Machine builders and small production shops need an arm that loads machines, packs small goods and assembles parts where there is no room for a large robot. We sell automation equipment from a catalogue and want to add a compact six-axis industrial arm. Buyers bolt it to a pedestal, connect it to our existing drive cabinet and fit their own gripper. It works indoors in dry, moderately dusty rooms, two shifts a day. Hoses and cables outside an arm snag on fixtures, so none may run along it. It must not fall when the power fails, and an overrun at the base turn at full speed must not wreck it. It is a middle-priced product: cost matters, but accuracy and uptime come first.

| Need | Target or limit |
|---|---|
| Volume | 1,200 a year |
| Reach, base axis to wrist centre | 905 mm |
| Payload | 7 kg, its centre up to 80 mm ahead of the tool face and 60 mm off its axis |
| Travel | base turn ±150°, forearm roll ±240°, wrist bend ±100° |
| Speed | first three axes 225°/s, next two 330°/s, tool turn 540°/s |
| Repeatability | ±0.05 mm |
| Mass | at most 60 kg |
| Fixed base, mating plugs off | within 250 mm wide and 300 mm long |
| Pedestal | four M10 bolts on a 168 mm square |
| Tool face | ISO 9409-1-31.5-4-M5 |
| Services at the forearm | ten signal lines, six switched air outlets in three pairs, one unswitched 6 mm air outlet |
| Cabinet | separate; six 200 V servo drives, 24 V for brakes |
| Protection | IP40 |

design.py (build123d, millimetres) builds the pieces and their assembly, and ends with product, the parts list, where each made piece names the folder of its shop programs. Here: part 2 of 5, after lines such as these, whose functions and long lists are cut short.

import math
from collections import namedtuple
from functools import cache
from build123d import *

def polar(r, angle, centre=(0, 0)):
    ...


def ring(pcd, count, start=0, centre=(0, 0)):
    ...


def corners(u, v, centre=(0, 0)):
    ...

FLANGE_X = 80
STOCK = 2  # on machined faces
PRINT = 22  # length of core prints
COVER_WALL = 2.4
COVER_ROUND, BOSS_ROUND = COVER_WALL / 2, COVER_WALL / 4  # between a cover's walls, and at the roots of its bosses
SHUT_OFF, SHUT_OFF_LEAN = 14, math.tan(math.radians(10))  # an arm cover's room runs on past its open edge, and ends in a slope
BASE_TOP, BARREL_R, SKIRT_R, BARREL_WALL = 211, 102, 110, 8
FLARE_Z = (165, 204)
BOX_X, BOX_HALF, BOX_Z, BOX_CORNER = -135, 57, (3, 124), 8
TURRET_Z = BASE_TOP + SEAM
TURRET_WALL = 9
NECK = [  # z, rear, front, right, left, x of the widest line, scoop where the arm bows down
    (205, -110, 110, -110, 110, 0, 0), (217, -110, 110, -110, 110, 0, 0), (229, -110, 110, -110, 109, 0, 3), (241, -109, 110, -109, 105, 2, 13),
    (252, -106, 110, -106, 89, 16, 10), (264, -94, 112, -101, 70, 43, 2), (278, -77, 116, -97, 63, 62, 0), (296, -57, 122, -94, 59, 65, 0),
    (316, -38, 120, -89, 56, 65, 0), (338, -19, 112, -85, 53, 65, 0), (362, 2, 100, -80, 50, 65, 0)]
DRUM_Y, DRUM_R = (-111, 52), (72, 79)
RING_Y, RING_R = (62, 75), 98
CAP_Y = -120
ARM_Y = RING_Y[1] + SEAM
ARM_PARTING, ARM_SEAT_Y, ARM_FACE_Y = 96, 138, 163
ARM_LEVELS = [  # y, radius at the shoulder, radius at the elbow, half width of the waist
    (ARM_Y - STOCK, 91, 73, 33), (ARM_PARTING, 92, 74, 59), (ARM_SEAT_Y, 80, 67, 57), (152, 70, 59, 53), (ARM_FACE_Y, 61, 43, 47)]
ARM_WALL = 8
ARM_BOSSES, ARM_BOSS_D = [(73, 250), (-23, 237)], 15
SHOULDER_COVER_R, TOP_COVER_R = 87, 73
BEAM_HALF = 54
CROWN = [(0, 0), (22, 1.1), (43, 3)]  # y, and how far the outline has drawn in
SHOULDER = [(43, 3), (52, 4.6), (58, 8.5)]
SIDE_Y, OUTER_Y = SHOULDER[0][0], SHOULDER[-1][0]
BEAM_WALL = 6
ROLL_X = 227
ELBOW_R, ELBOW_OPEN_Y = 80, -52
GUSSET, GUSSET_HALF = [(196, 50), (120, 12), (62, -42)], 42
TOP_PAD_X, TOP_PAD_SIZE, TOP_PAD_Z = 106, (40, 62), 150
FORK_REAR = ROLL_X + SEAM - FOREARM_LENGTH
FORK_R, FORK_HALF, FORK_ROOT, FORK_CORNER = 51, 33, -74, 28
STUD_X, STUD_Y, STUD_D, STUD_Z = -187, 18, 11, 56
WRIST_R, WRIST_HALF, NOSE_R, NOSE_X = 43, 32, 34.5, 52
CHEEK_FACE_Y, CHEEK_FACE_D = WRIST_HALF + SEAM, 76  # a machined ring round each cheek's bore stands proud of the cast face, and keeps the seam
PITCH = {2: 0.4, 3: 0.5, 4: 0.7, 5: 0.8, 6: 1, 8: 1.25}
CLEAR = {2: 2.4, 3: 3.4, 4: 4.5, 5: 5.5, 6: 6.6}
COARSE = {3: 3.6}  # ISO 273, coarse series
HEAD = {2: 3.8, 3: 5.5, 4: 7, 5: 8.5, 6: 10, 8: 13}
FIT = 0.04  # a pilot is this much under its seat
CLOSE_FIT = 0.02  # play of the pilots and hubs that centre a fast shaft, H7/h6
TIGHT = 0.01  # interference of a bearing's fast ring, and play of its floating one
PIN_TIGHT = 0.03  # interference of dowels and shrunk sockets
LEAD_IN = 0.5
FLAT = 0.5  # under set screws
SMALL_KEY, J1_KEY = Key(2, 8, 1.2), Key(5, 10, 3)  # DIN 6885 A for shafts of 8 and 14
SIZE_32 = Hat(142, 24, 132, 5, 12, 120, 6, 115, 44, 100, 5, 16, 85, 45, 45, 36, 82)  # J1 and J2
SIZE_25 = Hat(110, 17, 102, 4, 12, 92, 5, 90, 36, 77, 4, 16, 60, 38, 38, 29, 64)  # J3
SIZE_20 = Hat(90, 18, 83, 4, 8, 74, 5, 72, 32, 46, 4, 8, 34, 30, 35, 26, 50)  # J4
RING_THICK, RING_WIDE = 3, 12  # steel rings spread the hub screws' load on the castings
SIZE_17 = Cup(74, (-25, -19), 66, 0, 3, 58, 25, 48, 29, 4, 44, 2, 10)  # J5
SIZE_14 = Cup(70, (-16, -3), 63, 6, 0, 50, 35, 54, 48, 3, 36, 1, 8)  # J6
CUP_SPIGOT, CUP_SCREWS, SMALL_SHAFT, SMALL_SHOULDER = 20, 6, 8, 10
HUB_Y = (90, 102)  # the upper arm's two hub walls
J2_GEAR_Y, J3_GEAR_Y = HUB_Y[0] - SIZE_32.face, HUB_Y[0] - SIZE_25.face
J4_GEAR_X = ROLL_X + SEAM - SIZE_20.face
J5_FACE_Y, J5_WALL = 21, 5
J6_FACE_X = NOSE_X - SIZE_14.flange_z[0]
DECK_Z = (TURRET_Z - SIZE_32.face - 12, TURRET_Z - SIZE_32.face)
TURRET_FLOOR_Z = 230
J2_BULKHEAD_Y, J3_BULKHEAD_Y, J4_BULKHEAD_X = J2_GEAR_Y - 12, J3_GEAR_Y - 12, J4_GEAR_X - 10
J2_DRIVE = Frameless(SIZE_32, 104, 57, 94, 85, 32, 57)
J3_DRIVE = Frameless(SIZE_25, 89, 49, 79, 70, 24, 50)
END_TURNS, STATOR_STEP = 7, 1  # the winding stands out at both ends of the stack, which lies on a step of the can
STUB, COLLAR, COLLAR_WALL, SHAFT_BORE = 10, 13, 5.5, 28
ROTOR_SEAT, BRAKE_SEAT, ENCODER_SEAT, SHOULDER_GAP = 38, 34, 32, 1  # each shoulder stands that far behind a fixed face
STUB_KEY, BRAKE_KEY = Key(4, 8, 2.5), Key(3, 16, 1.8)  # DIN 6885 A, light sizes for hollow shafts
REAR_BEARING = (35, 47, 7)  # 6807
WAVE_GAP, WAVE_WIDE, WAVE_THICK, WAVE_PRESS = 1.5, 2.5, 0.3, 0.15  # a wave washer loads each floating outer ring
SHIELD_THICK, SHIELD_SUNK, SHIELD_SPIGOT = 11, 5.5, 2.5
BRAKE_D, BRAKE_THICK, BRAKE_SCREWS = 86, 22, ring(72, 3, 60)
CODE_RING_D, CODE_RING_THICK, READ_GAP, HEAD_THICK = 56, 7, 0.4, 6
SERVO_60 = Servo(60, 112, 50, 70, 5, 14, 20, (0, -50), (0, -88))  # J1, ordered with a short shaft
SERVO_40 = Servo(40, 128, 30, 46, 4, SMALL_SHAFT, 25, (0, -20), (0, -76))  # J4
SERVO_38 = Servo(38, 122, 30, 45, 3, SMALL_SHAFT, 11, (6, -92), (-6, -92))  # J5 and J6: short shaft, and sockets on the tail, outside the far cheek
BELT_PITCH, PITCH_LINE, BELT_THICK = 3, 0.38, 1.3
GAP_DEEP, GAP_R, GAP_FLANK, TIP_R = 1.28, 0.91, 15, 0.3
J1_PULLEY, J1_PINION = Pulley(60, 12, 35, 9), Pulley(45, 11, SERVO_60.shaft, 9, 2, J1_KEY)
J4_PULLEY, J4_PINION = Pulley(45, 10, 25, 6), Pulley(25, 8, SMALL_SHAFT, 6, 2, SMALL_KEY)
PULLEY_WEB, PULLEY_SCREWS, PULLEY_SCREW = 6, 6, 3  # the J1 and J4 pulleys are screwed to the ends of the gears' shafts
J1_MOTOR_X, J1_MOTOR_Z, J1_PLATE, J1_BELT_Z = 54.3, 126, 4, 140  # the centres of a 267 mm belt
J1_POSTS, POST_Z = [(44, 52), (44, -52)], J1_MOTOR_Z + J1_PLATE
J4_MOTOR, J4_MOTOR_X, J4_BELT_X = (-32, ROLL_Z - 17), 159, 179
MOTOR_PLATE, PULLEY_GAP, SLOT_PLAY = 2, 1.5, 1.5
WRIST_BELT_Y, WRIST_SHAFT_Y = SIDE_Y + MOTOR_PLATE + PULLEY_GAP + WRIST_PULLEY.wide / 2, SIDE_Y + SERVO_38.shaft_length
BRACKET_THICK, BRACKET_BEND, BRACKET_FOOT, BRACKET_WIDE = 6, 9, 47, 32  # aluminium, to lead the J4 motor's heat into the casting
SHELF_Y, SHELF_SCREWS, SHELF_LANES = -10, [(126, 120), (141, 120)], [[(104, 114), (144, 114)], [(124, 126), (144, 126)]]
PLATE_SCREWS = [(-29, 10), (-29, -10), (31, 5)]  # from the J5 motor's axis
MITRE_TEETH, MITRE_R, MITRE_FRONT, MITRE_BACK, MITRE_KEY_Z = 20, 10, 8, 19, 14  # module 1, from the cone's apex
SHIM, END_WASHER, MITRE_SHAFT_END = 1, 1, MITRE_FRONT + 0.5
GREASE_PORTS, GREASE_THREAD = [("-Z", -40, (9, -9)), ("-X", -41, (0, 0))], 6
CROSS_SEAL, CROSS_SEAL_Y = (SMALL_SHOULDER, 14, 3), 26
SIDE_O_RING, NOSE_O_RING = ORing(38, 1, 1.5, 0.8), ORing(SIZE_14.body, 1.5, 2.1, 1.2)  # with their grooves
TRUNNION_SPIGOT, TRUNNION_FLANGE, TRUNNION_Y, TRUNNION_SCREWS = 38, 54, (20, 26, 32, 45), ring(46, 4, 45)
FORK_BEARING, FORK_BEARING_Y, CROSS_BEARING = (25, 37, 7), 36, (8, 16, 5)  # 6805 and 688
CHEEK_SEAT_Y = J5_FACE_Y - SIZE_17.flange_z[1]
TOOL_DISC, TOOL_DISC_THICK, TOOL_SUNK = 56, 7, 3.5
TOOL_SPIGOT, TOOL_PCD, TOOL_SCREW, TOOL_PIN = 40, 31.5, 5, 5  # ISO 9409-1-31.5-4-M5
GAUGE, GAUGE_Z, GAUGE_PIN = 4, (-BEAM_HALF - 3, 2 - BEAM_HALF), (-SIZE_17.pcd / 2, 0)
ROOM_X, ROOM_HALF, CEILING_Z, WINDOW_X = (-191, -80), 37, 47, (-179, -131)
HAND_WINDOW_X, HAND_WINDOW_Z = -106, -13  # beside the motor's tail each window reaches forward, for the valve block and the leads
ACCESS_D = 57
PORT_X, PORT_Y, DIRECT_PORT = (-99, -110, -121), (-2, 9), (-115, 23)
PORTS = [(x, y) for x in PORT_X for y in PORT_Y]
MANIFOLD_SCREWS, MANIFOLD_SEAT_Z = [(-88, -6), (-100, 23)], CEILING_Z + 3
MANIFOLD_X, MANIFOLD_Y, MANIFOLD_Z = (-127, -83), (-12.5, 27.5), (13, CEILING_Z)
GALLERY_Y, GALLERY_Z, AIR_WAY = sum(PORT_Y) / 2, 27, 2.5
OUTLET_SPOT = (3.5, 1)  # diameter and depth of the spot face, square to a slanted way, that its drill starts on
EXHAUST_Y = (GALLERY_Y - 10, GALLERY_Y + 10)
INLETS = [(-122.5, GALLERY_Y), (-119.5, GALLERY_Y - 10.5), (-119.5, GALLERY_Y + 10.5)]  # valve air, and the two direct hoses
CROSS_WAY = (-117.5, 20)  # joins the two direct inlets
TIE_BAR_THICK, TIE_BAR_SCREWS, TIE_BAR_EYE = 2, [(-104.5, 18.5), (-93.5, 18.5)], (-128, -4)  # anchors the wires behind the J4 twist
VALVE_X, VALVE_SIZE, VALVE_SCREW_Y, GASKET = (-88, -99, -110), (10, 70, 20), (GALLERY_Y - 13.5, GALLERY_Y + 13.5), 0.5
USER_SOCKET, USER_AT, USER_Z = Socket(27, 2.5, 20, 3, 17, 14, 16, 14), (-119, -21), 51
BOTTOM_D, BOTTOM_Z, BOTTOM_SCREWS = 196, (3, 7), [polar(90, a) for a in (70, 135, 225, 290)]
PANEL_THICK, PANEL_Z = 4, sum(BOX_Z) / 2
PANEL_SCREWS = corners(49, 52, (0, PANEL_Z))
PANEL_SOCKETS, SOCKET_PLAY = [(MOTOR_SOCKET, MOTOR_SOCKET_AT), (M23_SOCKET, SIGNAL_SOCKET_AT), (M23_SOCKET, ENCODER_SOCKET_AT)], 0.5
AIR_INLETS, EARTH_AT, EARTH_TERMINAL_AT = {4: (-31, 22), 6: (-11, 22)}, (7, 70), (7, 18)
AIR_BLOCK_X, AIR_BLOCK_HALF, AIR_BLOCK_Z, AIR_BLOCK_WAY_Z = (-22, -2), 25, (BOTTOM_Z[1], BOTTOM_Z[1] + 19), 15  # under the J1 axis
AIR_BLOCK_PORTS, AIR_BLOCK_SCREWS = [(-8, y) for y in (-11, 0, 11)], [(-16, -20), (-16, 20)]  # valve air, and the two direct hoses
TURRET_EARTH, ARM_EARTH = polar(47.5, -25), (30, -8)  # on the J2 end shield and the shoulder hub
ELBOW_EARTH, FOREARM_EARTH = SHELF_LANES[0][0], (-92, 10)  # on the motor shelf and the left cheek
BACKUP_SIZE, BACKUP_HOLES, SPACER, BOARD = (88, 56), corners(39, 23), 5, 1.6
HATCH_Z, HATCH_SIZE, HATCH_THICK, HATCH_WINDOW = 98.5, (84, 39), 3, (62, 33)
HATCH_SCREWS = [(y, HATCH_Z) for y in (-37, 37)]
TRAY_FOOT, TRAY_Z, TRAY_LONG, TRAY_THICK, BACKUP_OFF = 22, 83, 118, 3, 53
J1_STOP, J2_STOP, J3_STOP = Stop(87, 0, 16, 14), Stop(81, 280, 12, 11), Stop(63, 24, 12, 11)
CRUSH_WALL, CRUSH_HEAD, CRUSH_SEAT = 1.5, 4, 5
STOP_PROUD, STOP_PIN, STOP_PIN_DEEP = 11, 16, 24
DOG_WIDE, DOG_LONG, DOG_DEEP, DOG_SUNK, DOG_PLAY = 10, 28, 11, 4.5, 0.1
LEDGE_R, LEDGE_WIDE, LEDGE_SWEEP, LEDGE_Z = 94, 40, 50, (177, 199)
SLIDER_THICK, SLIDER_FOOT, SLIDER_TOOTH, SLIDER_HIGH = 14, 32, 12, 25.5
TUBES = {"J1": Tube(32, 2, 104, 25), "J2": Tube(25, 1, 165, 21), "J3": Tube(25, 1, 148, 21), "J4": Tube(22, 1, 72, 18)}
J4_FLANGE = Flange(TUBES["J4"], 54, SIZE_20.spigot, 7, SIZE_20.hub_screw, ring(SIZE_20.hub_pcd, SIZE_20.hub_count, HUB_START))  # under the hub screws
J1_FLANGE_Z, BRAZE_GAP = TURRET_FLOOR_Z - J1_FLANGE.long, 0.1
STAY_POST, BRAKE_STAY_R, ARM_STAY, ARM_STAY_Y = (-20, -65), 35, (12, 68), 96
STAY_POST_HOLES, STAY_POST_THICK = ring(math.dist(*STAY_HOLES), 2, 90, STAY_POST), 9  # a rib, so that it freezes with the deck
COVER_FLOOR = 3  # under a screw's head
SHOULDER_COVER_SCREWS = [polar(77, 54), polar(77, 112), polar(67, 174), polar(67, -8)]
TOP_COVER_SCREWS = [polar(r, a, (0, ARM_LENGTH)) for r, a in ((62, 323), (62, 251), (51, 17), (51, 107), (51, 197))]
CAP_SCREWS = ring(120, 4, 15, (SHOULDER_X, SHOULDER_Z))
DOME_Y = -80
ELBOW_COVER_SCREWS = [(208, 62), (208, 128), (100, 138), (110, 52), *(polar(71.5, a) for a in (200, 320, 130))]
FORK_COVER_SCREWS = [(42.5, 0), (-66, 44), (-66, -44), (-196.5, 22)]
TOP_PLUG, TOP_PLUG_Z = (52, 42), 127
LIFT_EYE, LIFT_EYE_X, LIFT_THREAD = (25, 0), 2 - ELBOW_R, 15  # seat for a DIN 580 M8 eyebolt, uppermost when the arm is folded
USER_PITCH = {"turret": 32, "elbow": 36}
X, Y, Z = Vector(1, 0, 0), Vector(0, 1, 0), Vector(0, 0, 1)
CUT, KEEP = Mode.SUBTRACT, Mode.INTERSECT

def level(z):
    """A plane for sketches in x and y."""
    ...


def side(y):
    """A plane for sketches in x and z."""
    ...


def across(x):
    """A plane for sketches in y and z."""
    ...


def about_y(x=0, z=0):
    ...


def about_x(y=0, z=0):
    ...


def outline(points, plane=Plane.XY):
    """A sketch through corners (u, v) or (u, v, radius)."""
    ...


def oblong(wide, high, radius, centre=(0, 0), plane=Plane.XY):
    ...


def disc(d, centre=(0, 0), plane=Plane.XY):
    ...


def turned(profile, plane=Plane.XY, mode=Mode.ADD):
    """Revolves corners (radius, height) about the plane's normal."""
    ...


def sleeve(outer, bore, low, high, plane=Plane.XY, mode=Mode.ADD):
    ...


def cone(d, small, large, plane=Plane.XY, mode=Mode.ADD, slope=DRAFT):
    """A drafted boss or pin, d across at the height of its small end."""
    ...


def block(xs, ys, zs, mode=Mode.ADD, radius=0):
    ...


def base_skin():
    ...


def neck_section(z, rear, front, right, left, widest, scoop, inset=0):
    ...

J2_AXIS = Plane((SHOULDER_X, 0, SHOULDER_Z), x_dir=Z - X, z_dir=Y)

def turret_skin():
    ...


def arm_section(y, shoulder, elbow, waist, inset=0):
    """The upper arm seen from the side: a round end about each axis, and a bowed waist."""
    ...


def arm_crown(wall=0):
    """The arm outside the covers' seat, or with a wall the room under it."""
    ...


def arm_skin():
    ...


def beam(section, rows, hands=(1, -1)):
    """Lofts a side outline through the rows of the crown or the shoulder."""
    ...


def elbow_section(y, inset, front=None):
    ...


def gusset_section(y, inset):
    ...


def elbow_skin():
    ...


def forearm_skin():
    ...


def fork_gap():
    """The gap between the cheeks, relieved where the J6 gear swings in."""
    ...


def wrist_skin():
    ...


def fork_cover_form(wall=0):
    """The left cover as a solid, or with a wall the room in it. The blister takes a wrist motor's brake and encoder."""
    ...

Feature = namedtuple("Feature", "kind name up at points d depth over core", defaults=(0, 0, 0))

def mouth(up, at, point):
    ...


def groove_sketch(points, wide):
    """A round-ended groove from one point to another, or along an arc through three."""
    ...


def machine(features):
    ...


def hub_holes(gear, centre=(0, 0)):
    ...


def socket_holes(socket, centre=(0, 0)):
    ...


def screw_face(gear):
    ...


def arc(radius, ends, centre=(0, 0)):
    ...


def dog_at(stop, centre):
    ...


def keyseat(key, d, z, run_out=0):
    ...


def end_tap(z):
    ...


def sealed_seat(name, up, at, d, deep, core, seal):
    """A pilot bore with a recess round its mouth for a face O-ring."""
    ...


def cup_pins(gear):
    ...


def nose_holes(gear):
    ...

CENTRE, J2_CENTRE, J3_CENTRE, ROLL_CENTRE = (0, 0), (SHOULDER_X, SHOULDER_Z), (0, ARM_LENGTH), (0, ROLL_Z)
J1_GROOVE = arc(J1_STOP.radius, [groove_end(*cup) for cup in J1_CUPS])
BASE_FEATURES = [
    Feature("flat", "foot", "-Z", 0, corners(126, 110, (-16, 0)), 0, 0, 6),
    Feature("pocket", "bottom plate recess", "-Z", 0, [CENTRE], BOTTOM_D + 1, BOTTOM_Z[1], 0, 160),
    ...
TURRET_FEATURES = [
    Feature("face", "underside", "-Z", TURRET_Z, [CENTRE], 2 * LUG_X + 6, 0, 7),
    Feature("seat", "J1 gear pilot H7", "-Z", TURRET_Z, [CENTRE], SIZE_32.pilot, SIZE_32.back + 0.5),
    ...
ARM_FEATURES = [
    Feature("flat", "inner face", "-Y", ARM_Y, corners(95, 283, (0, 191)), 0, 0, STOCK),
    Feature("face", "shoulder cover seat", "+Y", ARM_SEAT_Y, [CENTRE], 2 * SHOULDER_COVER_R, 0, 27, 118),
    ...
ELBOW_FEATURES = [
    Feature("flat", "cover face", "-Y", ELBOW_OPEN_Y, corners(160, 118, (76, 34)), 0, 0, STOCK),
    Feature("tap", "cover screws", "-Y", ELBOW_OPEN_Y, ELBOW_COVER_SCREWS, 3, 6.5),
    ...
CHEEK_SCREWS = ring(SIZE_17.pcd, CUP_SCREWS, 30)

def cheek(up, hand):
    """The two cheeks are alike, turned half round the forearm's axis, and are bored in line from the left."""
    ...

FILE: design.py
FOREARM_FEATURES = [
    *cheek("+Y", 1), *cheek("-Y", -1),
    Feature("tap through", "earth", "+Y", SIDE_Y, [FOREARM_EARTH], 4, SIDE_Y - ROOM_HALF),
    Feature("ream", "J5 gauge pin H7", "-Y", -CHEEK_SEAT_Y, [GAUGE_PIN], GAUGE, CHEEK_SEAT_Y - FORK_HALF + 1),
    Feature("flat", "roll face", "-X", FORK_REAR, corners(47, 57), 0, 0, 6),
    Feature("seat", "J4 hub and tube pilot H7", "-X", FORK_REAR, [CENTRE], SIZE_20.spigot, ROOM_X[0] - FORK_REAR + STOCK + 1),
    Feature("under face", "J4 screw face", "-X", ROOM_X[0], [CENTRE], J4_FLANGE.d + 1, 2 * STOCK, 0, SIZE_20.spigot),
    Feature("notch", "J4 gauge notch", "-X", FORK_REAR, [(0, z) for z in GAUGE_Z], GAUGE, GAUGE),
    Feature("drill", "J4 hub screws", "-X", FORK_REAR, hub_holes(SIZE_20), CLEAR[4], ROOM_X[0] - FORK_REAR),
    Feature("face", "socket seat", "+Z", USER_Z, [USER_AT], 37, 0, 3.5),
    Feature("drill", "socket", "+Z", USER_Z, [USER_AT], USER_SOCKET.tail + 0.5, USER_Z - CEILING_Z),
    Feature("tap through", "socket screws", "+Z", USER_Z, socket_holes(USER_SOCKET, USER_AT), 3, USER_Z - CEILING_Z),
    Feature("drill", "valve ports", "+Z", BEAM_HALF, PORTS, 8.5, BEAM_HALF - CEILING_Z),
    Feature("drill", "direct port", "+Z", BEAM_HALF, [DIRECT_PORT], 10.5, BEAM_HALF - CEILING_Z),
    Feature("counterbore", "manifold screw heads", "+Z", MANIFOLD_SEAT_Z, MANIFOLD_SCREWS, 6, 0, 5),
    Feature("drill", "manifold screws", "+Z", MANIFOLD_SEAT_Z, MANIFOLD_SCREWS, CLEAR[3], MANIFOLD_SEAT_Z - CEILING_Z),
    Feature("face", "user bosses", "+Z", STUD_Z, [(STUD_X, STUD_Y), (STUD_X, -STUD_Y)], 20, 0, 1),
    Feature("tap through", "user holes", "+Z", STUD_Z, [(STUD_X, STUD_Y), (STUD_X, -STUD_Y)], 4, STUD_Z - CEILING_Z),
]
J5_HUB_SCREWS, NOSE_SCREWS = ring(SIZE_17.hub_pcd, CUP_SCREWS, 30), ring(SIZE_14.pcd, CUP_SCREWS, 30)
NOSE_FLOOR_X = J6_FACE_X - SIZE_14.length - 0.5
WRIST_FEATURES = [
    Feature("flat", "left side", "+Y", WRIST_HALF, corners(52, 45, (6, 0)), 0, 0, 6),
    Feature("pocket", "J5 gear pocket", "+Y", WRIST_HALF, [CENTRE], SIZE_17.body + 2, WRIST_HALF - J5_FACE_Y),
    Feature("pocket", "J5 hub pilot, rough", "+Y", J5_FACE_Y, [CENTRE], CUP_SPIGOT - 1, J5_WALL + STOCK + 1),
    Feature("seat", "J5 hub pilot", "+Y", J5_FACE_Y, [CENTRE], CUP_SPIGOT, 2 * LEAD_IN),
    *[Feature("groove", "J5 O-ring groove", "+Y", J5_FACE_Y, arc((SIDE_O_RING.bore + SIDE_O_RING.cord) / 2, (a, a + 180)), SIDE_O_RING.wide, SIDE_O_RING.deep) for a in (0, 180)],
    Feature("drill", "J5 hub screws", "+Y", J5_FACE_Y, J5_HUB_SCREWS, CLEAR[4], J5_WALL),
    Feature("ream", "J5 hub dowels", "+Y", J5_FACE_Y, cup_pins(SIZE_17), SIZE_17.hub_screw - PIN_TIGHT, J5_WALL + 1),
    Feature("flat", "right side", "-Y", -WRIST_HALF, corners(52, 45, (6, 0)), 0, 0, 3),
    Feature("pocket", "trunnion recess", "-Y", -WRIST_HALF, [CENTRE], TRUNNION_FLANGE + 1, WRIST_HALF - TRUNNION_Y[1], 0, TRUNNION_SPIGOT - 2 * STOCK),
    *sealed_seat("trunnion", "-Y", -TRUNNION_Y[1], TRUNNION_SPIGOT, TRUNNION_Y[1] + J5_FACE_Y - J5_WALL, TRUNNION_SPIGOT - 2 * STOCK, SIDE_O_RING),
    Feature("seat", "J5 hub pilot H7", "-Y", J5_FACE_Y - J5_WALL, [CENTRE], CUP_SPIGOT, J5_WALL + 1),
    Feature("tap", "trunnion screws", "-Y", -TRUNNION_Y[1], TRUNNION_SCREWS, 3, 6.5),
    Feature("ream", "J5 gauge pin H7", "-Y", -WRIST_HALF, [GAUGE_PIN], GAUGE, 6),
    Feature("face", "nose", "+X", NOSE_X, [CENTRE], 2 * NOSE_R + 4, 0, 3.5, SIZE_14.body - 2 * STOCK),
    *sealed_seat("J6 gear", "+X", NOSE_X, SIZE_14.body, NOSE_X - NOSE_FLOOR_X, 26, NOSE_O_RING),
    Feature("tap", "J6 gear screws", "+X", NOSE_X, NOSE_SCREWS, 3, 8),
    *[Feature("counterbore", "grease port seat", up, at, [port], 10, 0, 3) for up, at, port in GREASE_PORTS],
    *[Feature("tap through", "grease port", up, at, [port], GREASE_THREAD, 15) for up, at, port in GREASE_PORTS],
]


# ---------------------------------------------------------------- Castings: outer shape, less the sand core, machined
def lug(at, toward, wide, plane, length, way):
    """Leaves a screw lug in a core: from a point into the nearest wall."""
    extrude(plane * groove_sketch([at, polar(30, toward, at)], wide), length, dir=way, mode=CUT)


def bearing_of(point, centre=CENTRE):
    return math.degrees(math.atan2(point[1] - centre[1], point[0] - centre[0]))


@cache
def base_core():
    inner, pad, under, bore = BARREL_R - BARREL_WALL, SIZE_32.hub / 2 + 2, screw_face(SIZE_32) / 2 - 0.5, SIZE_32.spigot / 2 - STOCK
    with BuildPart() as core:
        turned([(0, -PRINT), (inner, -PRINT + 4), (inner, DECK_Z[0], 6), (under, DECK_Z[0]), (under - 1, DECK_Z[0] - STOCK), (bore, DECK_Z[0] - STOCK),
                (bore, DECK_Z[1] + STOCK), (pad, DECK_Z[1] + STOCK), (pad + 6, DECK_Z[1] - 4, 3),
                (inner, DECK_Z[1] - 4, 5), (SKIRT_R - 7, FLARE_Z[1]), (SKIRT_R - 7, BASE_TOP + PRINT), (0, BASE_TOP + PRINT + 4)])
        wide, high = 2 * (BOX_HALF - BARREL_WALL), BOX_Z[1] - BOX_Z[0] - 2 * BARREL_WALL
        low, top = PANEL_Z - high / 2, PANEL_Z + high / 2
        window = [(0, low - 1.5), (wide / 2, low, 4), (wide / 2, top, 4), (0, top + 1.5), (-wide / 2, top, 4), (-wide / 2, low, 4)]
        extrude(outline(window, across(0)), PRINT - BOX_X, dir=-X)
        for p in BOTTOM_SCREWS:
            lug(p, bearing_of(p), 12, level(-PRINT), PRINT + 21, Z)
        for p in PANEL_SCREWS:
            lug(p, bearing_of(p, (0, PANEL_Z)), 11, across(BOX_X - PRINT), PRINT + 16, X)
        for p in J1_POSTS:
            cone(17, POST_Z - STOCK, DECK_Z[0] + 1, Plane((*p, 0)), CUT)
        extrude(level(POST_Z - STOCK) * groove_sketch(STAY_POST_HOLES, STAY_POST_THICK), DECK_Z[0] + 1 + STOCK - POST_Z, dir=Z, mode=CUT)
        extrude(level(LEDGE_Z[0]) * groove_sketch(arc(LEDGE_R, (180 - LEDGE_SWEEP, 180 + LEDGE_SWEEP)), LEDGE_WIDE), LEDGE_Z[1] - LEDGE_Z[0], dir=Z, mode=CUT)
        extrude(level(LEDGE_Z[1]) * groove_sketch(J1_GROOVE, J1_STOP.groove - 2 * STOCK), J1_STOP.deep - STOCK, dir=-Z)
    return core.part


@cache
def turret_core():
    with BuildPart() as core:
        loft([neck_section(*row, TURRET_WALL) for row in NECK])
        hub = SIZE_32.ring / 2 + 3
        turned([(0, 190), (120, 190), (120, TURRET_Z + 8), (hub + 10, TURRET_Z + 8, 4), (hub, TURRET_FLOOR_Z, 4), (0, TURRET_FLOOR_Z)], mode=CUT)
        turned([(0, J2_BULKHEAD_Y), (DRUM_R[1], J2_BULKHEAD_Y, 5), (DRUM_R[1] + 4, 54, 5), (RING_R + 12, 60, 5), (RING_R + 18, 120), (0, 120)], J2_AXIS, CUT)
        far, near, bore, pocket = DRUM_R[0] - 8, DRUM_R[1] - 8, SIZE_32.pilot / 2 - STOCK, SIZE_32.ring / 2 - STOCK
        turned([(0, DRUM_Y[0] - PRINT - 3), (far, DRUM_Y[0] - PRINT), (far, DRUM_Y[0]), (near, J2_BULKHEAD_Y), (bore, J2_BULKHEAD_Y), (bore, J2_GEAR_Y + STOCK),
                (pocket, J2_GEAR_Y + STOCK), (pocket, RING_Y[1] + PRINT), (0, RING_Y[1] + PRINT + 3)], J2_AXIS)
        for p in CAP_SCREWS:
            extrude(side(DRUM_Y[0] - PRINT - 3) * groove_sketch([p, polar(10, bearing_of(p, J2_CENTRE), p)], 11), PRINT + 18, dir=Y, mode=CUT)
        lug(dog_at(J1_STOP, CENTRE), J1_STOP.angle, STOP_PIN + 12, level(TURRET_Z), STOP_PIN_DEEP + 7, Z)
        cone(12, RING_Y[1] - 27, RING_Y[0], about_y(*dog_at(J2_STOP, J2_CENTRE)), CUT)
    return core.part


ARM_HUBS = [(SIZE_32, CENTRE, SHOULDER_COVER_R, J2_STOP), (SIZE_25, J3_CENTRE, TOP_COVER_R, J3_STOP)]


@cache
def arm_blank():
    with BuildPart() as blank:
        add(arm_skin())
        for gear, centre, cover, _ in ARM_HUBS:
            cone(2 * (cover - STOCK - 1), ARM_SEAT_Y + STOCK, ARM_FACE_Y + 5, about_y(*centre), CUT)
            cone(gear.hub - 3, HUB_Y[0] - STOCK, ARM_Y - 5, about_y(*centre), CUT)
    return blank.part


@cache
def arm_core():
    inner, parting, seat = ARM_LEVELS[:3]
    floor = (ARM_Y + 9, *((a + b) / 2 for a, b in zip(inner[1:3], parting[1:3])), inner[3] + 9)
    with BuildPart() as core:
        loft([arm_section(*row, 1.1 * ARM_WALL) for row in (floor, (parting[0] + 3, *parting[1:]), seat)], ruled=True)
        add(arm_crown(ARM_WALL))
        for gear, centre, cover, stop in ARM_HUBS:
            cone(cover - 6, ARM_FACE_Y + PRINT, ARM_SEAT_Y, about_y(*centre))
            boss, pad, rim, behind = gear.hub / 2 + 6, gear.hub_pcd / 2 + 5.5, stop.radius + stop.groove, ARM_Y + stop.deep + 5
            turned([(0, ARM_Y), (rim + 2, ARM_Y), (rim, behind, 3), (boss + 1, behind), (boss, HUB_Y[1] - 3, 3), (pad, HUB_Y[1] - 1), (pad, HUB_Y[1] + STOCK), (0, HUB_Y[1] + STOCK)],
                   about_y(*centre), CUT)
        for screws, centre in ((SHOULDER_COVER_SCREWS, CENTRE), (TOP_COVER_SCREWS, J3_CENTRE)):
            for p, toward in zip(screws, [0, 180, *(bearing_of(p, centre) for p in screws[2:])]):
                lug(p, toward, 10, side(ARM_SEAT_Y - 15), 45, Y)
        extrude(oblong(30, 12, 5, (ARM_STAY[0] - 4, ARM_STAY[1]), side(ARM_Y)), ARM_STAY_Y + STOCK - ARM_Y, dir=Y, mode=CUT)
        for boss, toward in zip(ARM_BOSSES, (0, 180)):
            lug(boss, toward, 12, side(ARM_FACE_Y - 14), 20, Y)
    return core.part


@cache
def elbow_core():
    room = lambda y, inset: elbow_section(y, inset + BEAM_WALL, J4_BULKHEAD_X)
    out = ELBOW_OPEN_Y - PRINT
    with BuildPart() as core:
        beam(room, CROWN)
        beam(room, [CROWN[-1], (OUTER_Y - BEAM_WALL, 6)], (1,))
        beam(room, [CROWN[-1], (-out, 4)], (-1,))
        extrude(gusset_section(0, 8), GUSSET_HALF - BEAM_WALL, both=True)
        split(bisect_by=across(J4_BULKHEAD_X), keep=Keep.BOTTOM)
        turned([(0, J3_BULKHEAD_Y), (ELBOW_R - 16, J3_BULKHEAD_Y), (ELBOW_R - 4, OUTER_Y), (0, OUTER_Y)], about_y(), CUT)
        inner, bore, pocket = ELBOW_R - 7, SIZE_25.pilot / 2 - STOCK, SIZE_25.ring / 2 - STOCK
        turned([(0, out), (inner - 2, out), (inner, 0), (inner - 1, 56, 4), (pocket + 10, 56, 4), (pocket + 7, J3_BULKHEAD_Y, 3), (bore, J3_BULKHEAD_Y), (bore, J3_GEAR_Y + STOCK),
                (pocket, J3_GEAR_Y + STOCK), (pocket, RING_Y[1] + STOCK), (pocket - 1, RING_Y[1] + PRINT), (0, RING_Y[1] + PRINT)], about_y())
        bore, pocket = SIZE_20.pilot / 2 - STOCK, SIZE_20.ring / 2 - STOCK
        turned([(0, J4_BULKHEAD_X - 1), (bore, J4_BULKHEAD_X - 1), (bore, J4_GEAR_X + STOCK), (pocket, J4_GEAR_X + STOCK), (pocket, ROLL_X + PRINT), (0, ROLL_X + PRINT + 3)], about_x(*ROLL_CENTRE))
        for p, toward in zip(ELBOW_COVER_SCREWS[2:], (90, 270, *(bearing_of(p) for p in ELBOW_COVER_SCREWS[4:]))):
            extrude(side(out) * groove_sketch([p, polar(8, toward, p)], 9), PRINT + 11, dir=Y, mode=CUT)
        (x0, z), (x1, _) = SHELF_LANES[0]
        extrude(oblong(x1 - x0 + 20, 50, 5, ((x0 + x1) / 2, z + 16), side(SHELF_Y + STOCK)), 8, dir=Y, mode=CUT)
        for lane in SHELF_LANES:
            extrude(side(SHELF_Y - STOCK) * groove_sketch(lane, 16), 2 * STOCK, dir=Y, mode=CUT)
        cone(12, RING_Y[1] - 27, RING_Y[0], about_y(*dog_at(J3_STOP, CENTRE)), CUT)
        cone(18, LIFT_EYE_X + LIFT_THREAD, LIFT_EYE_X, about_x(*LIFT_EYE), CUT)
        for s in (1, -1):
            cone(11, TOP_PAD_Z - 14, TOP_PAD_Z, Plane((TOP_PAD_X, s * USER_PITCH["elbow"] / 2, 0)), CUT)
        lug(TOP_PLUG, 90, 16, level(TOP_PLUG_Z - 14), 30, Z)
    return core.part


def cheek_window(hand, y, inset=0):
    (rear, front), top = (WINDOW_X[0] + inset, WINDOW_X[1] - inset), CEILING_Z - inset
    nose, sill = HAND_WINDOW_X - inset, HAND_WINDOW_Z + inset
    return outline([(x, hand * z, 3) for x, z in ((rear, top), (rear, -top), (front, -top), (front, sill), (nose, sill), (nose, top))], side(hand * y))


@cache
def forearm_core():
    with BuildPart() as core:
        add(fork_gap())
        for hand in (1, -1):
            cone(CHEEK_FACE_D, hand * (CHEEK_FACE_Y - STOCK), hand * (FORK_HALF + 1), about_y(), CUT)
        block(ROOM_X, (-ROOM_HALF, ROOM_HALF), (-CEILING_Z, CEILING_Z), radius=3)
        cone(J4_FLANGE.d - 1, ROOM_X[0] + STOCK, ROOM_X[0] - 1, about_x(), CUT)
        for hand in (1, -1):
            extrude(cheek_window(hand, 0), SIDE_Y + STOCK, dir=Y * hand)
            loft([cheek_window(hand, SIDE_Y + STOCK), cheek_window(hand, SIDE_Y + PRINT, 1)])
        turned([(0, ROOM_X[1] - 1), (ACCESS_D / 2, ROOM_X[1] - 1), (ACCESS_D / 2, FORK_ROOT), (ACCESS_D / 2 + 2, FORK_ROOT), (ACCESS_D / 2 + 2, FORK_ROOT + FORK_CORNER), (0, FORK_ROOT + FORK_CORNER)], about_x())
        extrude(disc(SIZE_17.body - 2 * STOCK, plane=side(0)), SIDE_Y + STOCK, both=True)
    return core.part


@cache
def wrist_blank():
    with BuildPart() as blank:
        add(wrist_skin())
        cone(SIZE_17.body - 3, J5_FACE_Y + STOCK, WRIST_HALF + 5, about_y(), CUT)
    return blank.part


@cache
def wrist_core():
    with BuildPart() as core:
        r, floor = TRUNNION_SPIGOT / 2 - STOCK, J5_FACE_Y - J5_WALL - STOCK
        turned([(0, floor), (NOSE_FLOOR_X - 4, floor, 5), (NOSE_FLOOR_X - 4, -floor - 1, 5), (r, -floor - 1), (r, -WRIST_HALF - STOCK), (r - 1, -WRIST_HALF - PRINT), (0, -WRIST_HALF - PRINT)], about_y())
        r = SIZE_14.body / 2 - STOCK
        turned([(0, 0), (13, 0), (13, NOSE_FLOOR_X + STOCK), (r, NOSE_FLOOR_X + STOCK), (r, NOSE_X + PRINT), (0, NOSE_X + PRINT + 2)], about_x())
    return core.part


def casting(blank, core, features):
    with BuildPart() as piece:
        add(blank)
        add(core, mode=CUT)
        machine(features)
    return piece.part


def make_base():
    return casting(base_skin(), base_core(), BASE_FEATURES)


def make_turret():
    return casting(turret_skin(), turret_core(), TURRET_FEATURES)


def make_upper_arm():
    return casting(arm_blank(), arm_core(), ARM_FEATURES)


def make_elbow_housing():
    return casting(elbow_skin(), elbow_core(), ELBOW_FEATURES)


def make_forearm():
    return casting(forearm_skin(), forearm_core(), FOREARM_FEATURES)


def make_wrist_body():
    return casting(wrist_blank(), wrist_core(), WRIST_FEATURES)


# ---------------------------------------------------------------- Moulded covers: a form with screw wells, less a room with bosses
Cover = namedtuple("Cover", "form up at screws size holes", defaults=(CLEAR,))

def arm_cover_form(centre, radius, wall=0):
    axis, low, high = Plane((centre[0], 0, centre[1]), x_dir=Z if centre[1] else -Z, z_dir=Y), ARM_SEAT_Y - 1, ARM_FACE_Y + 1
    with BuildPart() as form:
        add(arm_crown(wall))
        cone(2 * (radius + SHUT_OFF), high, low, axis, KEEP, SHUT_OFF_LEAN)
        creases = form.edges() - form.faces().filter_by(GeomType.CONE).sort_by_distance(axis.origin)[-1].edges()
        if wall:
            fillet(creases.filter_by_position(Axis.Y, ARM_FACE_Y - wall - 1, high), COVER_ROUND)
        else:
            floors = form.faces().filter_by(GeomType.PLANE).filter_by_position(Axis.Y, ARM_SEAT_Y + 1, ARM_FACE_Y - 1)
            if floors:
                fillet(creases & floors.edges(), COVER_ROUND)
            turned([(0, low), (radius - 0.4, low), (radius - 1, high), (0, high)], axis, KEEP)
    return form.part


def drum_cap_form(wall=0):
    with BuildPart() as form:
        turned([(0, DRUM_Y[0]), (DRUM_R[0] - wall, DRUM_Y[0]), (DRUM_R[0] - wall - 0.5, CAP_Y + wall, 7 - wall), (0, CAP_Y + wall)], J2_AXIS)
    return form.part


def elbow_cover_form(wall=0):
    with BuildPart() as form:
        loft([elbow_section(ELBOW_OPEN_Y, SHOULDER[1][1] + wall, ROLL_X - wall), elbow_section(-OUTER_Y + wall, SHOULDER[2][1] + wall / 2, ROLL_X - wall - 0.5)])
        r = ELBOW_R - 2 - wall
        turned([(0, ELBOW_OPEN_Y), (r, ELBOW_OPEN_Y), (r - 1, DOME_Y + wall, 9 - wall), (0, DOME_Y + wall)], about_y())
    return form.part


SHOULDER_COVER = Cover(lambda wall=0: arm_cover_form(CENTRE, SHOULDER_COVER_R, wall), "+Y", ARM_SEAT_Y, SHOULDER_COVER_SCREWS, 4)
TOP_COVER = Cover(lambda wall=0: arm_cover_form(J3_CENTRE, TOP_COVER_R, wall), "+Y", ARM_SEAT_Y, TOP_COVER_SCREWS, 4)
DRUM_CAP = Cover(drum_cap_form, "-Y", DRUM_Y[0], CAP_SCREWS, 4)
ELBOW_COVER = Cover(elbow_cover_form, "-Y", ELBOW_OPEN_Y, ELBOW_COVER_SCREWS, 3, COARSE)
FORK_COVER = Cover(fork_cover_form, "+Y", SIDE_Y, FORK_COVER_SCREWS, 3)
WELL_HIGH, WELL_TAPER = 30, 0.5


def cover_outside(cover):
    r, hole = HEAD[cover.size] / 2 + 0.3, cover.holes[cover.size] / 2
    with BuildPart() as outside:
        add(cover.form())
        for p in cover.screws:
            turned([(0, 0), (hole, 0), (hole + 0.05, COVER_FLOOR), (r, COVER_FLOOR), (r + WELL_TAPER, WELL_HIGH), (0, WELL_HIGH)], mouth(cover.up, cover.at, p), CUT)
    return outside.part


def cover_room(cover):
    with BuildPart() as room:
        add(cover.form(COVER_WALL))
        for p in cover.screws:
            cone(HEAD[cover.size] + 4.2, -1, WELL_HIGH, mouth(cover.up, cover.at, p), CUT, WELL_TAPER / WELL_HIGH)
            fillet([e for e in room.edges(Select.NEW) if abs(e.center().Y - cover.at) > 0.1], BOSS_ROUND)
    return room.part


def moulding(cover):
    with BuildPart() as piece:
        add(cover_outside(cover))
        add(cover_room(cover), mode=CUT)
    return piece.part


def make_shoulder_cover():
    return moulding(SHOULDER_COVER)


def make_arm_top_cover():
    return moulding(TOP_COVER)


def make_drum_cap():
    return moulding(DRUM_CAP)


def make_elbow_cover():
    return moulding(ELBOW_COVER)


def make_fork_cover():
    return moulding(FORK_COVER)


# ---------------------------------------------------------------- Turned pieces: outside and inside as (diameter, z) with z rising, and their holes
Turned = namedtuple("Turned", "outside inside features", defaults=((),))


def stepped(steps, start, bore=False):
    """Corners of a row of (diameter, z of its end), with a lead-in at both ends."""
    points, z = [], start
    for d, end in steps:
        points += [(d, z), (d, end)]
        z = end
    less = 2 * LEAD_IN * (-1 if bore else 1)
    (d0, z0), (d1, z1) = points[0], points[-1]
    return [(d0 - less, z0), (d0, z0 + LEAD_IN), *points[1:-1], (d1, z1 - LEAD_IN), (d1 - less, z1)]


def turning(spec):
    inside = spec.inside or [(0, spec.outside[0][1]), (0, spec.outside[-1][1])]
    with BuildPart() as piece:
        turned([(d / 2, z) for d, z in spec.outside + inside[::-1]])
        machine(spec.features)
    return piece.part


# The pieces of a frameless drive count z rearward from the gear's back cover.
def tie_holes(drive):
    return ring(drive.pcd, 4, 45)


def brake_z(drive):
    return drive.length + SHIELD_THICK


def tail_z(drive):
    return brake_z(drive) + BRAKE_THICK


def can_pilot(drive):
    return drive.stator - 2 * STATOR_STEP


def brake_key_z(drive):
    return brake_z(drive) + SHOULDER_GAP + BRAKE_THICK / 2


STUB_KEY_Z, CODE_SCREW_Z = STUB - STUB_KEY.long / 2, SHOULDER_GAP + CODE_RING_THICK / 2


def motor_can(drive):
    """Its front bore sits on the gear's spigot; its rear bore takes the stator and the end shield."""
    notch = Feature("groove", "socket notch", "+Z", drive.length, [(drive.stator / 2 - 7, 0), (drive.can / 2 + 7, 0)], 12, 22)
    return Turned(stepped([(drive.can, drive.length)], 0), stepped([(can_pilot(drive), COLLAR), (drive.stator, drive.length)], 0, True),
                  [notch, Feature("drill", "tie screws", "+Z", drive.length, tie_holes(drive), CLEAR[4], drive.length)])


def end_shield(drive):
    _, outer, wide = REAR_BEARING
    earth = [Feature("tap through", "earth", "+Z", SHIELD_THICK, [TURRET_EARTH], 4, SHIELD_THICK)] if drive is J2_DRIVE else []
    return Turned(stepped([(drive.stator - CLOSE_FIT, 0), (drive.can, SHIELD_THICK)], -SHIELD_SPIGOT),
                  stepped([(outer + TIGHT, SHOULDER_GAP + wide + WAVE_GAP), (outer - 6, SHIELD_THICK)], -SHIELD_SPIGOT, True),
                  [Feature("counterbore", "tie screw heads", "+Z", SHIELD_THICK, tie_holes(drive), 7.5, SHIELD_SUNK),
                   Feature("drill", "tie screws", "+Z", SHIELD_THICK - SHIELD_SUNK, tie_holes(drive), CLEAR[4], SHIELD_THICK - SHIELD_SUNK),
                   Feature("tap", "brake screws", "+Z", SHIELD_THICK, BRAKE_SCREWS, 3, 7), *earth])


def rotor_shaft(drive):
    """Keyed and shrunk onto the gear's input. Rotor, bearing, keyed brake hub and code ring each lie on a shoulder."""
    r, ring_z = drive.gear.nose / 2, tail_z(drive) + SHOULDER_GAP
    end = ring_z + CODE_RING_THICK
    seats = [(2 * (r + COLLAR_WALL), COLLAR), (ROTOR_SEAT - FIT, drive.length + SHOULDER_GAP), (REAR_BEARING[0] + TIGHT, brake_z(drive) + SHOULDER_GAP),
             (BRAKE_SEAT - CLOSE_FIT, ring_z), (ENCODER_SEAT - CLOSE_FIT, end)]
    return Turned(stepped(seats, SHOULDER_GAP), stepped([(2 * r - PIN_TIGHT, STUB), (SHAFT_BORE, end)], SHOULDER_GAP, True),
                  [Feature("groove", "keyway", "-Z", SHOULDER_GAP, [(r - 3, 0), (r + STUB_KEY.wide - STUB_KEY.sunk, 0)], STUB_KEY.wide, STUB - SHOULDER_GAP),
                   keyseat(BRAKE_KEY, BRAKE_SEAT, brake_key_z(drive)),
                   Feature("groove", "flat", "+X", ENCODER_SEAT / 2, [(y, tail_z(drive) + CODE_SCREW_Z) for y in (-7, 7)], 4, FLAT)])


def tube_flange(flange):
    """z = 0 is its seat; the pilot lies under it."""
    return Turned(stepped([(flange.pilot - FIT, 0), (flange.d, RING_THICK)], -flange.long), stepped([(flange.tube.d + BRAZE_GAP, RING_THICK)], -flange.long, True),
                  [Feature("drill", "screws", "+Z", RING_THICK, flange.holes, CLEAR[flange.screw], RING_THICK)])


def tip_d(pulley):
    return round(pulley.teeth * BELT_PITCH / math.pi - 2 * PITCH_LINE, 2)


@cache
def toothed_section(pulley):
    tip, apex = tip_d(pulley) / 2, (GAP_R - GAP_R / math.sin(math.radians(GAP_FLANK)), 0)
    gap = outline([(*apex, GAP_R), polar(4.5, -GAP_FLANK, apex), polar(4.5, GAP_FLANK, apex)])
    with BuildSketch() as section:
        Circle(tip)
        with PolarLocations(tip - GAP_DEEP, pulley.teeth):
            add(gap, mode=CUT)
        fillet([v for v in section.vertices() if math.hypot(v.X, v.Y) > tip - 0.01], TIP_R)
    return section.face()


def web_z(pulley):
    return PULLEY_WEB - pulley.wide / 2


def input_pulley(pulley, gear):
    """A slice of toothed bar, recessed to centre on the gear's shaft."""
    half = pulley.wide / 2
    return Turned([(tip_d(pulley), -half), (tip_d(pulley), half)], [(pulley.bore, -half), *stepped([(pulley.bore, web_z(pulley)), (gear.nose + CLOSE_FIT, half)], -half, True)[2:]],
                  [Feature("drill", "screws", "-Z", -half, nose_holes(gear), CLEAR[PULLEY_SCREW], PULLEY_WEB)])


def make_input_pulley(pulley, gear):
    spec, half = input_pulley(pulley, gear), pulley.wide / 2
    with BuildPart() as piece:
        extrude(toothed_section(pulley), half, both=True)
        turned([(0, -half), *((d / 2, z) for d, z in spec.inside), (0, half)], mode=CUT)
        machine(spec.features)
    return piece.part


# Trunnion, bearing cap and cross shaft count z from the wrist centre to the right.
CROSS_SHOULDERS, LIP_LEAD = (TRUNNION_Y[0] + CROSS_BEARING[2], TRUNNION_Y[3] - CROSS_BEARING[2]), 0.3
TRUNNION = Turned(
    stepped([(TRUNNION_SPIGOT - FIT, TRUNNION_Y[1]), (TRUNNION_FLANGE, TRUNNION_Y[2]), (FORK_BEARING[0] + 3, FORK_BEARING_Y), (FORK_BEARING[0] + TIGHT, TRUNNION_Y[3])], TRUNNION_Y[0]),
    stepped([(CROSS_BEARING[1] - TIGHT, CROSS_SHOULDERS[0]), (CROSS_SEAL[1], CROSS_SEAL_Y + CROSS_SEAL[2]), (CROSS_SEAL[1] - 2, CROSS_SHOULDERS[1] - 2),
             (CROSS_BEARING[1] - 2, CROSS_SHOULDERS[1]), (CROSS_BEARING[1] - TIGHT, TRUNNION_Y[3])], TRUNNION_Y[0], True),
    [Feature("counterbore", "screw heads", "+Z", TRUNNION_Y[2], TRUNNION_SCREWS, 6, 3), Feature("drill", "screws", "+Z", TRUNNION_Y[2] - 3, TRUNNION_SCREWS, CLEAR[3], 3)])
CAP_FACE_Y = J5_FACE_Y + SIZE_17.length
BEARING_CAP = Turned(
    stepped([(SIZE_17.body - FIT, CHEEK_SEAT_Y), (SIZE_17.flange, CAP_FACE_Y)], FORK_HALF + 1),
    stepped([(FORK_BEARING[1] + TIGHT, FORK_BEARING_Y + FORK_BEARING[2] + WAVE_GAP), (FORK_BEARING[1] - 6, CAP_FACE_Y)], FORK_HALF + 1, True),
    [Feature("counterbore", "screw heads", "+Z", CAP_FACE_Y, CHEEK_SCREWS, 6, SIZE_17.sunk), Feature("drill", "screws", "+Z", CAP_FACE_Y - SIZE_17.sunk, CHEEK_SCREWS, CLEAR[3], 3),
     Feature("drill", "gauge pin", "+Z", CAP_FACE_Y, [GAUGE_PIN], CLEAR[GAUGE], CAP_FACE_Y - CHEEK_SEAT_Y)])
CROSS_SHAFT = Turned(
    stepped([(SMALL_SHAFT - CLOSE_FIT, CROSS_SHOULDERS[0])], MITRE_SHAFT_END)[:2]
    + [(SMALL_SHAFT - CLOSE_FIT, CROSS_SHOULDERS[0]), (SMALL_SHOULDER - 2 * LIP_LEAD, CROSS_SHOULDERS[0]), (SMALL_SHOULDER, CROSS_SHOULDERS[0] + LIP_LEAD)]
    + stepped([(SMALL_SHOULDER, CROSS_SHOULDERS[1]), (SMALL_SHAFT, WRIST_SHAFT_Y)], CROSS_SHOULDERS[0])[2:], None,
    [keyseat(SMALL_KEY, SMALL_SHAFT, MITRE_KEY_Z), keyseat(SMALL_KEY, SMALL_SHAFT, WRIST_BELT_Y), end_tap(MITRE_SHAFT_END)])
TOOL_THICK, TOOL_SCREWS = FLANGE_X - J6_FACE_X, ring(SIZE_14.hub_pcd, CUP_SCREWS, 30)
TOOL_FLANGE = Turned(
    stepped([(TOOL_DISC, TOOL_DISC_THICK), (TOOL_SPIGOT, TOOL_THICK)], 0), stepped([(CUP_SPIGOT, TOOL_THICK)], 0, True),
    [Feature("counterbore", "screw heads", "+Z", TOOL_DISC_THICK, TOOL_SCREWS, 6, TOOL_SUNK),
     Feature("drill", "screws", "+Z", TOOL_DISC_THICK - TOOL_SUNK, TOOL_SCREWS, CLEAR[3], TOOL_DISC_THICK - TOOL_SUNK),
     Feature("tap through", "tool screws", "+Z", TOOL_THICK, ring(TOOL_PCD, 4, 45), TOOL_SCREW, TOOL_THICK),
     Feature("ream", "tool pin H7", "+Z", TOOL_THICK, [(0, TOOL_PCD / 2)], TOOL_PIN, 7),
     Feature("ream", "gear dowel", "-Z", 0, cup_pins(SIZE_14), SIZE_14.hub_screw - PIN_TIGHT, SIZE_14.pin_long / 2)])


def make_j2_motor_can():
    return turning(motor_can(J2_DRIVE))


def make_j3_motor_can():
    return turning(motor_can(J3_DRIVE))


def make_j2_end_shield():
    return turning(end_shield(J2_DRIVE))


def make_j3_end_shield():
    return turning(end_shield(J3_DRIVE))


def make_j2_rotor_shaft():
    return turning(rotor_shaft(J2_DRIVE))


def make_j3_rotor_shaft():
    return turning(rotor_shaft(J3_DRIVE))


def make_j1_pulley():
    return make_input_pulley(J1_PULLEY, SIZE_32)


def make_j4_pulley():
    return make_input_pulley(J4_PULLEY, SIZE_20)


def make_tube_flange(flange):
    return turning(tube_flange(flange))


def make_trunnion():
    return turning(TRUNNION)


def make_bearing_cap():
    return turning(BEARING_CAP)


def make_cross_shaft():
    return turning(CROSS_SHAFT)


def make_tool_flange():
    return turning(TOOL_FLANGE)


def plain_ring(outer, bore, low, high):
    with BuildPart() as piece:
        sleeve(outer, bore, low, high)
    return piece.part


def make_cable_tube(joint):
    tube = TUBES[joint]
    return plain_ring(tube.d, tube.d - 2 * tube.wall, -tube.length, 0)


# ---------------------------------------------------------------- Milled pieces
VALVE_SCREWS = [(x, y) for x in VALVE_X for y in VALVE_SCREW_Y]
EXHAUSTS = [(y, GALLERY_Z) for y in EXHAUST_Y]
MANIFOLD_FEATURES = [
    Feature("tap", "user ports", "+Z", MANIFOLD_Z[1], [*PORTS, DIRECT_PORT], 5, 5.5),
    Feature("tap", "fixing screws", "+Z", MANIFOLD_Z[1], MANIFOLD_SCREWS, 3, 6.5),
    Feature("blind", "feeds and exhausts", "-Z", MANIFOLD_Z[0], [INLETS[0], *((x, y) for x in VALVE_X for y in (GALLERY_Y, *EXHAUST_Y))], AIR_WAY, GALLERY_Z - MANIFOLD_Z[0]),
    Feature("tap", "inlets", "-Z", MANIFOLD_Z[0], INLETS, 5, 5.5),
    Feature("tap", "valve screws", "-Z", MANIFOLD_Z[0], VALVE_SCREWS, 2, 5.5),
    Feature("blind", "galleries", "-X", MANIFOLD_X[0], [(GALLERY_Y, GALLERY_Z), *EXHAUSTS], 4 - PITCH[4], VALVE_X[0] + 1.5 - MANIFOLD_X[0]),
    Feature("tap", "gallery plug", "-X", MANIFOLD_X[0], [(GALLERY_Y, GALLERY_Z)], 4, 5.2),
    Feature("tap", "silencers", "-X", MANIFOLD_X[0], EXHAUSTS, 5, 5.5),
    Feature("blind", "cross way", "+Y", MANIFOLD_Y[1], [CROSS_WAY], 4 - PITCH[4], MANIFOLD_Y[1] - INLETS[1][1] + 1),
    Feature("tap", "cross way plug", "+Y", MANIFOLD_Y[1], [CROSS_WAY], 4, 5.2),
    Feature("tap", "tie bar screws", "-Y", MANIFOLD_Y[0], TIE_BAR_SCREWS, 3, 5),
]
# Slanted drillings lead from the valves' outlets and the cross way to the floors of the user ports.
OUTLETS = [(Vector(*low, MANIFOLD_Z[0]), Vector(*high, MANIFOLD_Z[1] - 7)) for low, high in zip([(x, y) for x in VALVE_X for y in PORT_Y], PORTS)]
RISERS = [*OUTLETS, (Vector(*DIRECT_PORT, MANIFOLD_Z[1]), Vector(CROSS_WAY[0], DIRECT_PORT[1] - 2, CROSS_WAY[1]))]
AIR_BLOCK_INLETS, AIR_BLOCK_PLUG = [(y, AIR_BLOCK_WAY_Z) for _, y in AIR_BLOCK_PORTS[::2]], (AIR_BLOCK_PORTS[0][0], AIR_BLOCK_WAY_Z)
AIR_BLOCK_FEATURES = [
    Feature("tap", "swivel ports", "+Z", AIR_BLOCK_Z[1], AIR_BLOCK_PORTS, 5, AIR_BLOCK_Z[1] - AIR_BLOCK_WAY_Z - 3),
    Feature("drill", "fixing screws", "+Z", AIR_BLOCK_Z[1], AIR_BLOCK_SCREWS, CLEAR[4], AIR_BLOCK_Z[1] - AIR_BLOCK_Z[0]),
    Feature("blind", "inlet ways", "-X", AIR_BLOCK_X[0], AIR_BLOCK_INLETS, 3.5, AIR_BLOCK_PLUG[0] + 2 - AIR_BLOCK_X[0]),
    Feature("tap", "inlets", "-X", AIR_BLOCK_X[0], AIR_BLOCK_INLETS, 5, 5.5),
    Feature("blind", "cross way", "+Y", AIR_BLOCK_HALF, [AIR_BLOCK_PLUG], 4 - PITCH[4], AIR_BLOCK_HALF + 2.5),
    Feature("tap", "cross way plug", "+Y", AIR_BLOCK_HALF, [AIR_BLOCK_PLUG], 4, 5.2),
]
DOG_HIGH = DOG_DEEP + STOP_PROUD
DOG_FEATURES = [Feature("counterbore", "screw head", "+Z", DOG_HIGH, [CENTRE], 7.5, DOG_SUNK), Feature("drill", "screw", "+Z", DOG_HIGH - DOG_SUNK, [CENTRE], CLEAR[4], DOG_HIGH - DOG_SUNK)]


def make_valve_manifold():
    with BuildPart() as piece:
        block(MANIFOLD_X, MANIFOLD_Y, MANIFOLD_Z)
        machine(MANIFOLD_FEATURES)
        for low, high in RISERS:
            sleeve(AIR_WAY, 0, -1, (high - low).length, Plane(low, z_dir=high - low), CUT)
        wide, deep = OUTLET_SPOT
        for low, high in OUTLETS:
            sleeve(wide, 0, -deep, deep, Plane(low, z_dir=high - low), CUT)
    return piece.part


def make_air_block():
    with BuildPart() as piece:
        block(AIR_BLOCK_X, (-AIR_BLOCK_HALF, AIR_BLOCK_HALF), AIR_BLOCK_Z)
        machine(AIR_BLOCK_FEATURES)
    return piece.part


def crush_bore(crush):
    return Feature("blind", "bore", "+Z", crush.long, [CENTRE], crush.d - 2 * CRUSH_WALL, crush.long - CRUSH_HEAD)


def make_crush_cup(crush):
    """z = 0 is its closed head."""
    with BuildPart() as piece:
        sleeve(crush.d, 0, 0, crush.long)
        machine([crush_bore(crush)])
    return piece.part


def make_stop_dog():
    with BuildPart() as piece:
        with BuildSketch():
            SlotCenterToCenter(DOG_LONG - DOG_WIDE, DOG_WIDE - DOG_PLAY)
        extrude(amount=DOG_HIGH)
        machine(DOG_FEATURES)
    return piece.part


# ---------------------------------------------------------------- Sheet pieces, with their underside on z = 0
BOTTOM_THICK = BOTTOM_Z[1] - BOTTOM_Z[0]
BOTTOM_TAPS = [Feature("tap through", "air block", "+Z", BOTTOM_THICK, AIR_BLOCK_SCREWS, 4, BOTTOM_THICK)]
PANEL_TAPS = [Feature("tap through", "earths", "+Z", PANEL_THICK, [EARTH_AT, EARTH_TERMINAL_AT], 4, PANEL_THICK), Feature("tap through", "hatch", "+Z", PANEL_THICK, HATCH_SCREWS, 3, PANEL_THICK)]
SOCKET_SCREWS = [p for socket, at in PANEL_SOCKETS for p in socket_holes(socket, at)]


def cut_holes(points, d):
    with Locations(points):
        Circle(d / 2, mode=CUT)


def cut_slots(points, d, angle=0):
    with Locations(points):
        SlotCenterToCenter(2 * SLOT_PLAY, d, angle, mode=CUT)


def cut_motor_holes(servo, centre=CENTRE):
    cut_holes([centre], servo.pilot + 0.3)
    cut_holes(ring(servo.pcd, 4, 45, centre), CLEAR[servo.screw])


def make_bottom_plate():
    with BuildPart() as piece:
        with BuildSketch():
            Circle(BOTTOM_D / 2)
            cut_holes(BOTTOM_SCREWS, CLEAR[4])
        extrude(amount=BOTTOM_THICK)
        machine(BOTTOM_TAPS)
    return piece.part


def make_hub_ring(gear):
    with BuildPart() as piece:
        with BuildSketch():
            Circle((gear.hub_pcd + RING_WIDE) / 2)
            cut_holes([CENTRE], gear.hub_pcd - RING_WIDE)
            cut_holes(hub_holes(gear), CLEAR[gear.hub_screw])
        extrude(amount=RING_THICK)
    return piece.part


def make_j1_stop():
    """A slider whose foot lies between the buffers, and whose tooth stands in the pin's way."""
    half = [(SLIDER_FOOT / 2, 0), (SLIDER_FOOT / 2, J1_STOP.deep - 1), (SLIDER_TOOTH / 2, J1_STOP.deep - 1, 2), (SLIDER_TOOTH / 2, SLIDER_HIGH, 1)]
    with BuildPart() as piece:
        extrude(outline(half + [(-u, *rest) for u, *rest in half[::-1]]), SLIDER_THICK, dir=Z)
    return piece.part


def make_connector_panel():
    with BuildPart() as piece:
        with BuildSketch():
            with Locations((0, PANEL_Z)):
                RectangleRounded(2 * BOX_HALF, BOX_Z[1] - BOX_Z[0], BOX_CORNER)
            cut_holes(PANEL_SCREWS, CLEAR[4])
            with Locations((0, HATCH_Z)):
                RectangleRounded(*HATCH_WINDOW, 2, mode=CUT)
            cut_holes(SOCKET_SCREWS, CLEAR[3])
            for socket, at in PANEL_SOCKETS:
                cut_holes([at], socket.barrel + SOCKET_PLAY)
            for hose, at in AIR_INLETS.items():
                cut_holes([at], hose + 6.5)
        extrude(amount=PANEL_THICK)
        machine(PANEL_TAPS)
    return piece.part


def make_j1_motor_plate():
    (x, y), half = J1_POSTS[0], SERVO_60.frame / 2 + 1
    edge = [(J1_MOTOR_X + half, half, 4), (x + 11, y + 9, 4), (J1_MOTOR_X - half, y + 9, 4)]
    blank = outline(edge + [(u, -v, r) for u, v, r in edge[::-1]])
    with BuildPart() as piece:
        with BuildSketch():
            add(blank)
            cut_motor_holes(SERVO_60, (J1_MOTOR_X, 0))
            cut_slots(J1_POSTS, CLEAR[6])
        extrude(amount=J1_PLATE)
    return piece.part


def make_wrist_motor_plate():
    with BuildPart() as piece:
        with BuildSketch():
            with Locations((1, 0)):
                RectangleRounded(73, SERVO_38.frame + 3, 3)
            cut_motor_holes(SERVO_38)
            cut_slots([(x, -z) for x, z in PLATE_SCREWS], CLEAR[3])
        extrude(amount=MOTOR_PLATE)
    return piece.part


def angle_section(heel, toe, high, thick, bend=0):
    """A flat from toe to heel and a leg up from the heel, bent at a radius of one thickness or as given."""
    bend = bend or thick
    return [(toe, 0), (heel, 0, bend + thick), (heel, high), (heel - thick, high), (heel - thick, thick, bend), (toe, thick)]


# The J4 bracket's x is the elbow's y, its y the elbow's -z, and its foot points rearward.
BRACKET_X = J4_MOTOR_X + BRACKET_THICK
BRACKET_MOTOR = (J4_MOTOR[0], -J4_MOTOR[1])
BRACKET_FLAT = SHELF_Y - BRACKET_BEND - BRACKET_THICK  # where the bend begins
BRACKET_SLOTS = [(-z, BRACKET_X - x) for x, z in SHELF_SCREWS]


def bracket_web():
    (x, y), half, foot = BRACKET_MOTOR, SERVO_40.frame / 2 + 1.5, BRACKET_SLOTS[0][0]
    far, near = foot - BRACKET_WIDE / 2, foot + BRACKET_WIDE / 2
    blank = outline([(x - half, y + half, 3), (x - half, far, 8), (BRACKET_FLAT, far), (BRACKET_FLAT, near),
                     (BRACKET_FLAT - 3, near, 2), (BRACKET_FLAT - 3, y - half, 2), (x + half, y - half, 3), (x + half, y + half, 3)])
    with BuildSketch() as web:
        add(blank)
        cut_motor_holes(SERVO_40, BRACKET_MOTOR)
    return web.face()


def make_j4_motor_bracket():
    with BuildPart() as piece:
        extrude(bracket_web(), BRACKET_THICK, dir=Z)
        extrude(outline(angle_section(SHELF_Y, BRACKET_FLAT - 1, BRACKET_FOOT, BRACKET_THICK, BRACKET_BEND), side(BRACKET_SLOTS[0][0])), BRACKET_WIDE / 2, both=True)
        with BuildSketch(across(SHELF_Y)):
            with Locations(BRACKET_SLOTS):
                SlotCenterToCenter(2 * SLOT_PLAY, CLEAR[5])
        extrude(amount=-BRACKET_THICK, mode=CUT)
    return piece.part


# Hatch and tray are a drawer: board and cells come right out on their own slack, while the panel and its 200 V leads stay shut.
# The drawer's x points down from the top of the tray's foot, and its z into the base.
TRAY_TAPS = [Feature("tap through", "board", "+X", TRAY_FOOT, [(v, BACKUP_OFF + u) for u, v in BACKUP_HOLES], 3, TRAY_THICK)]
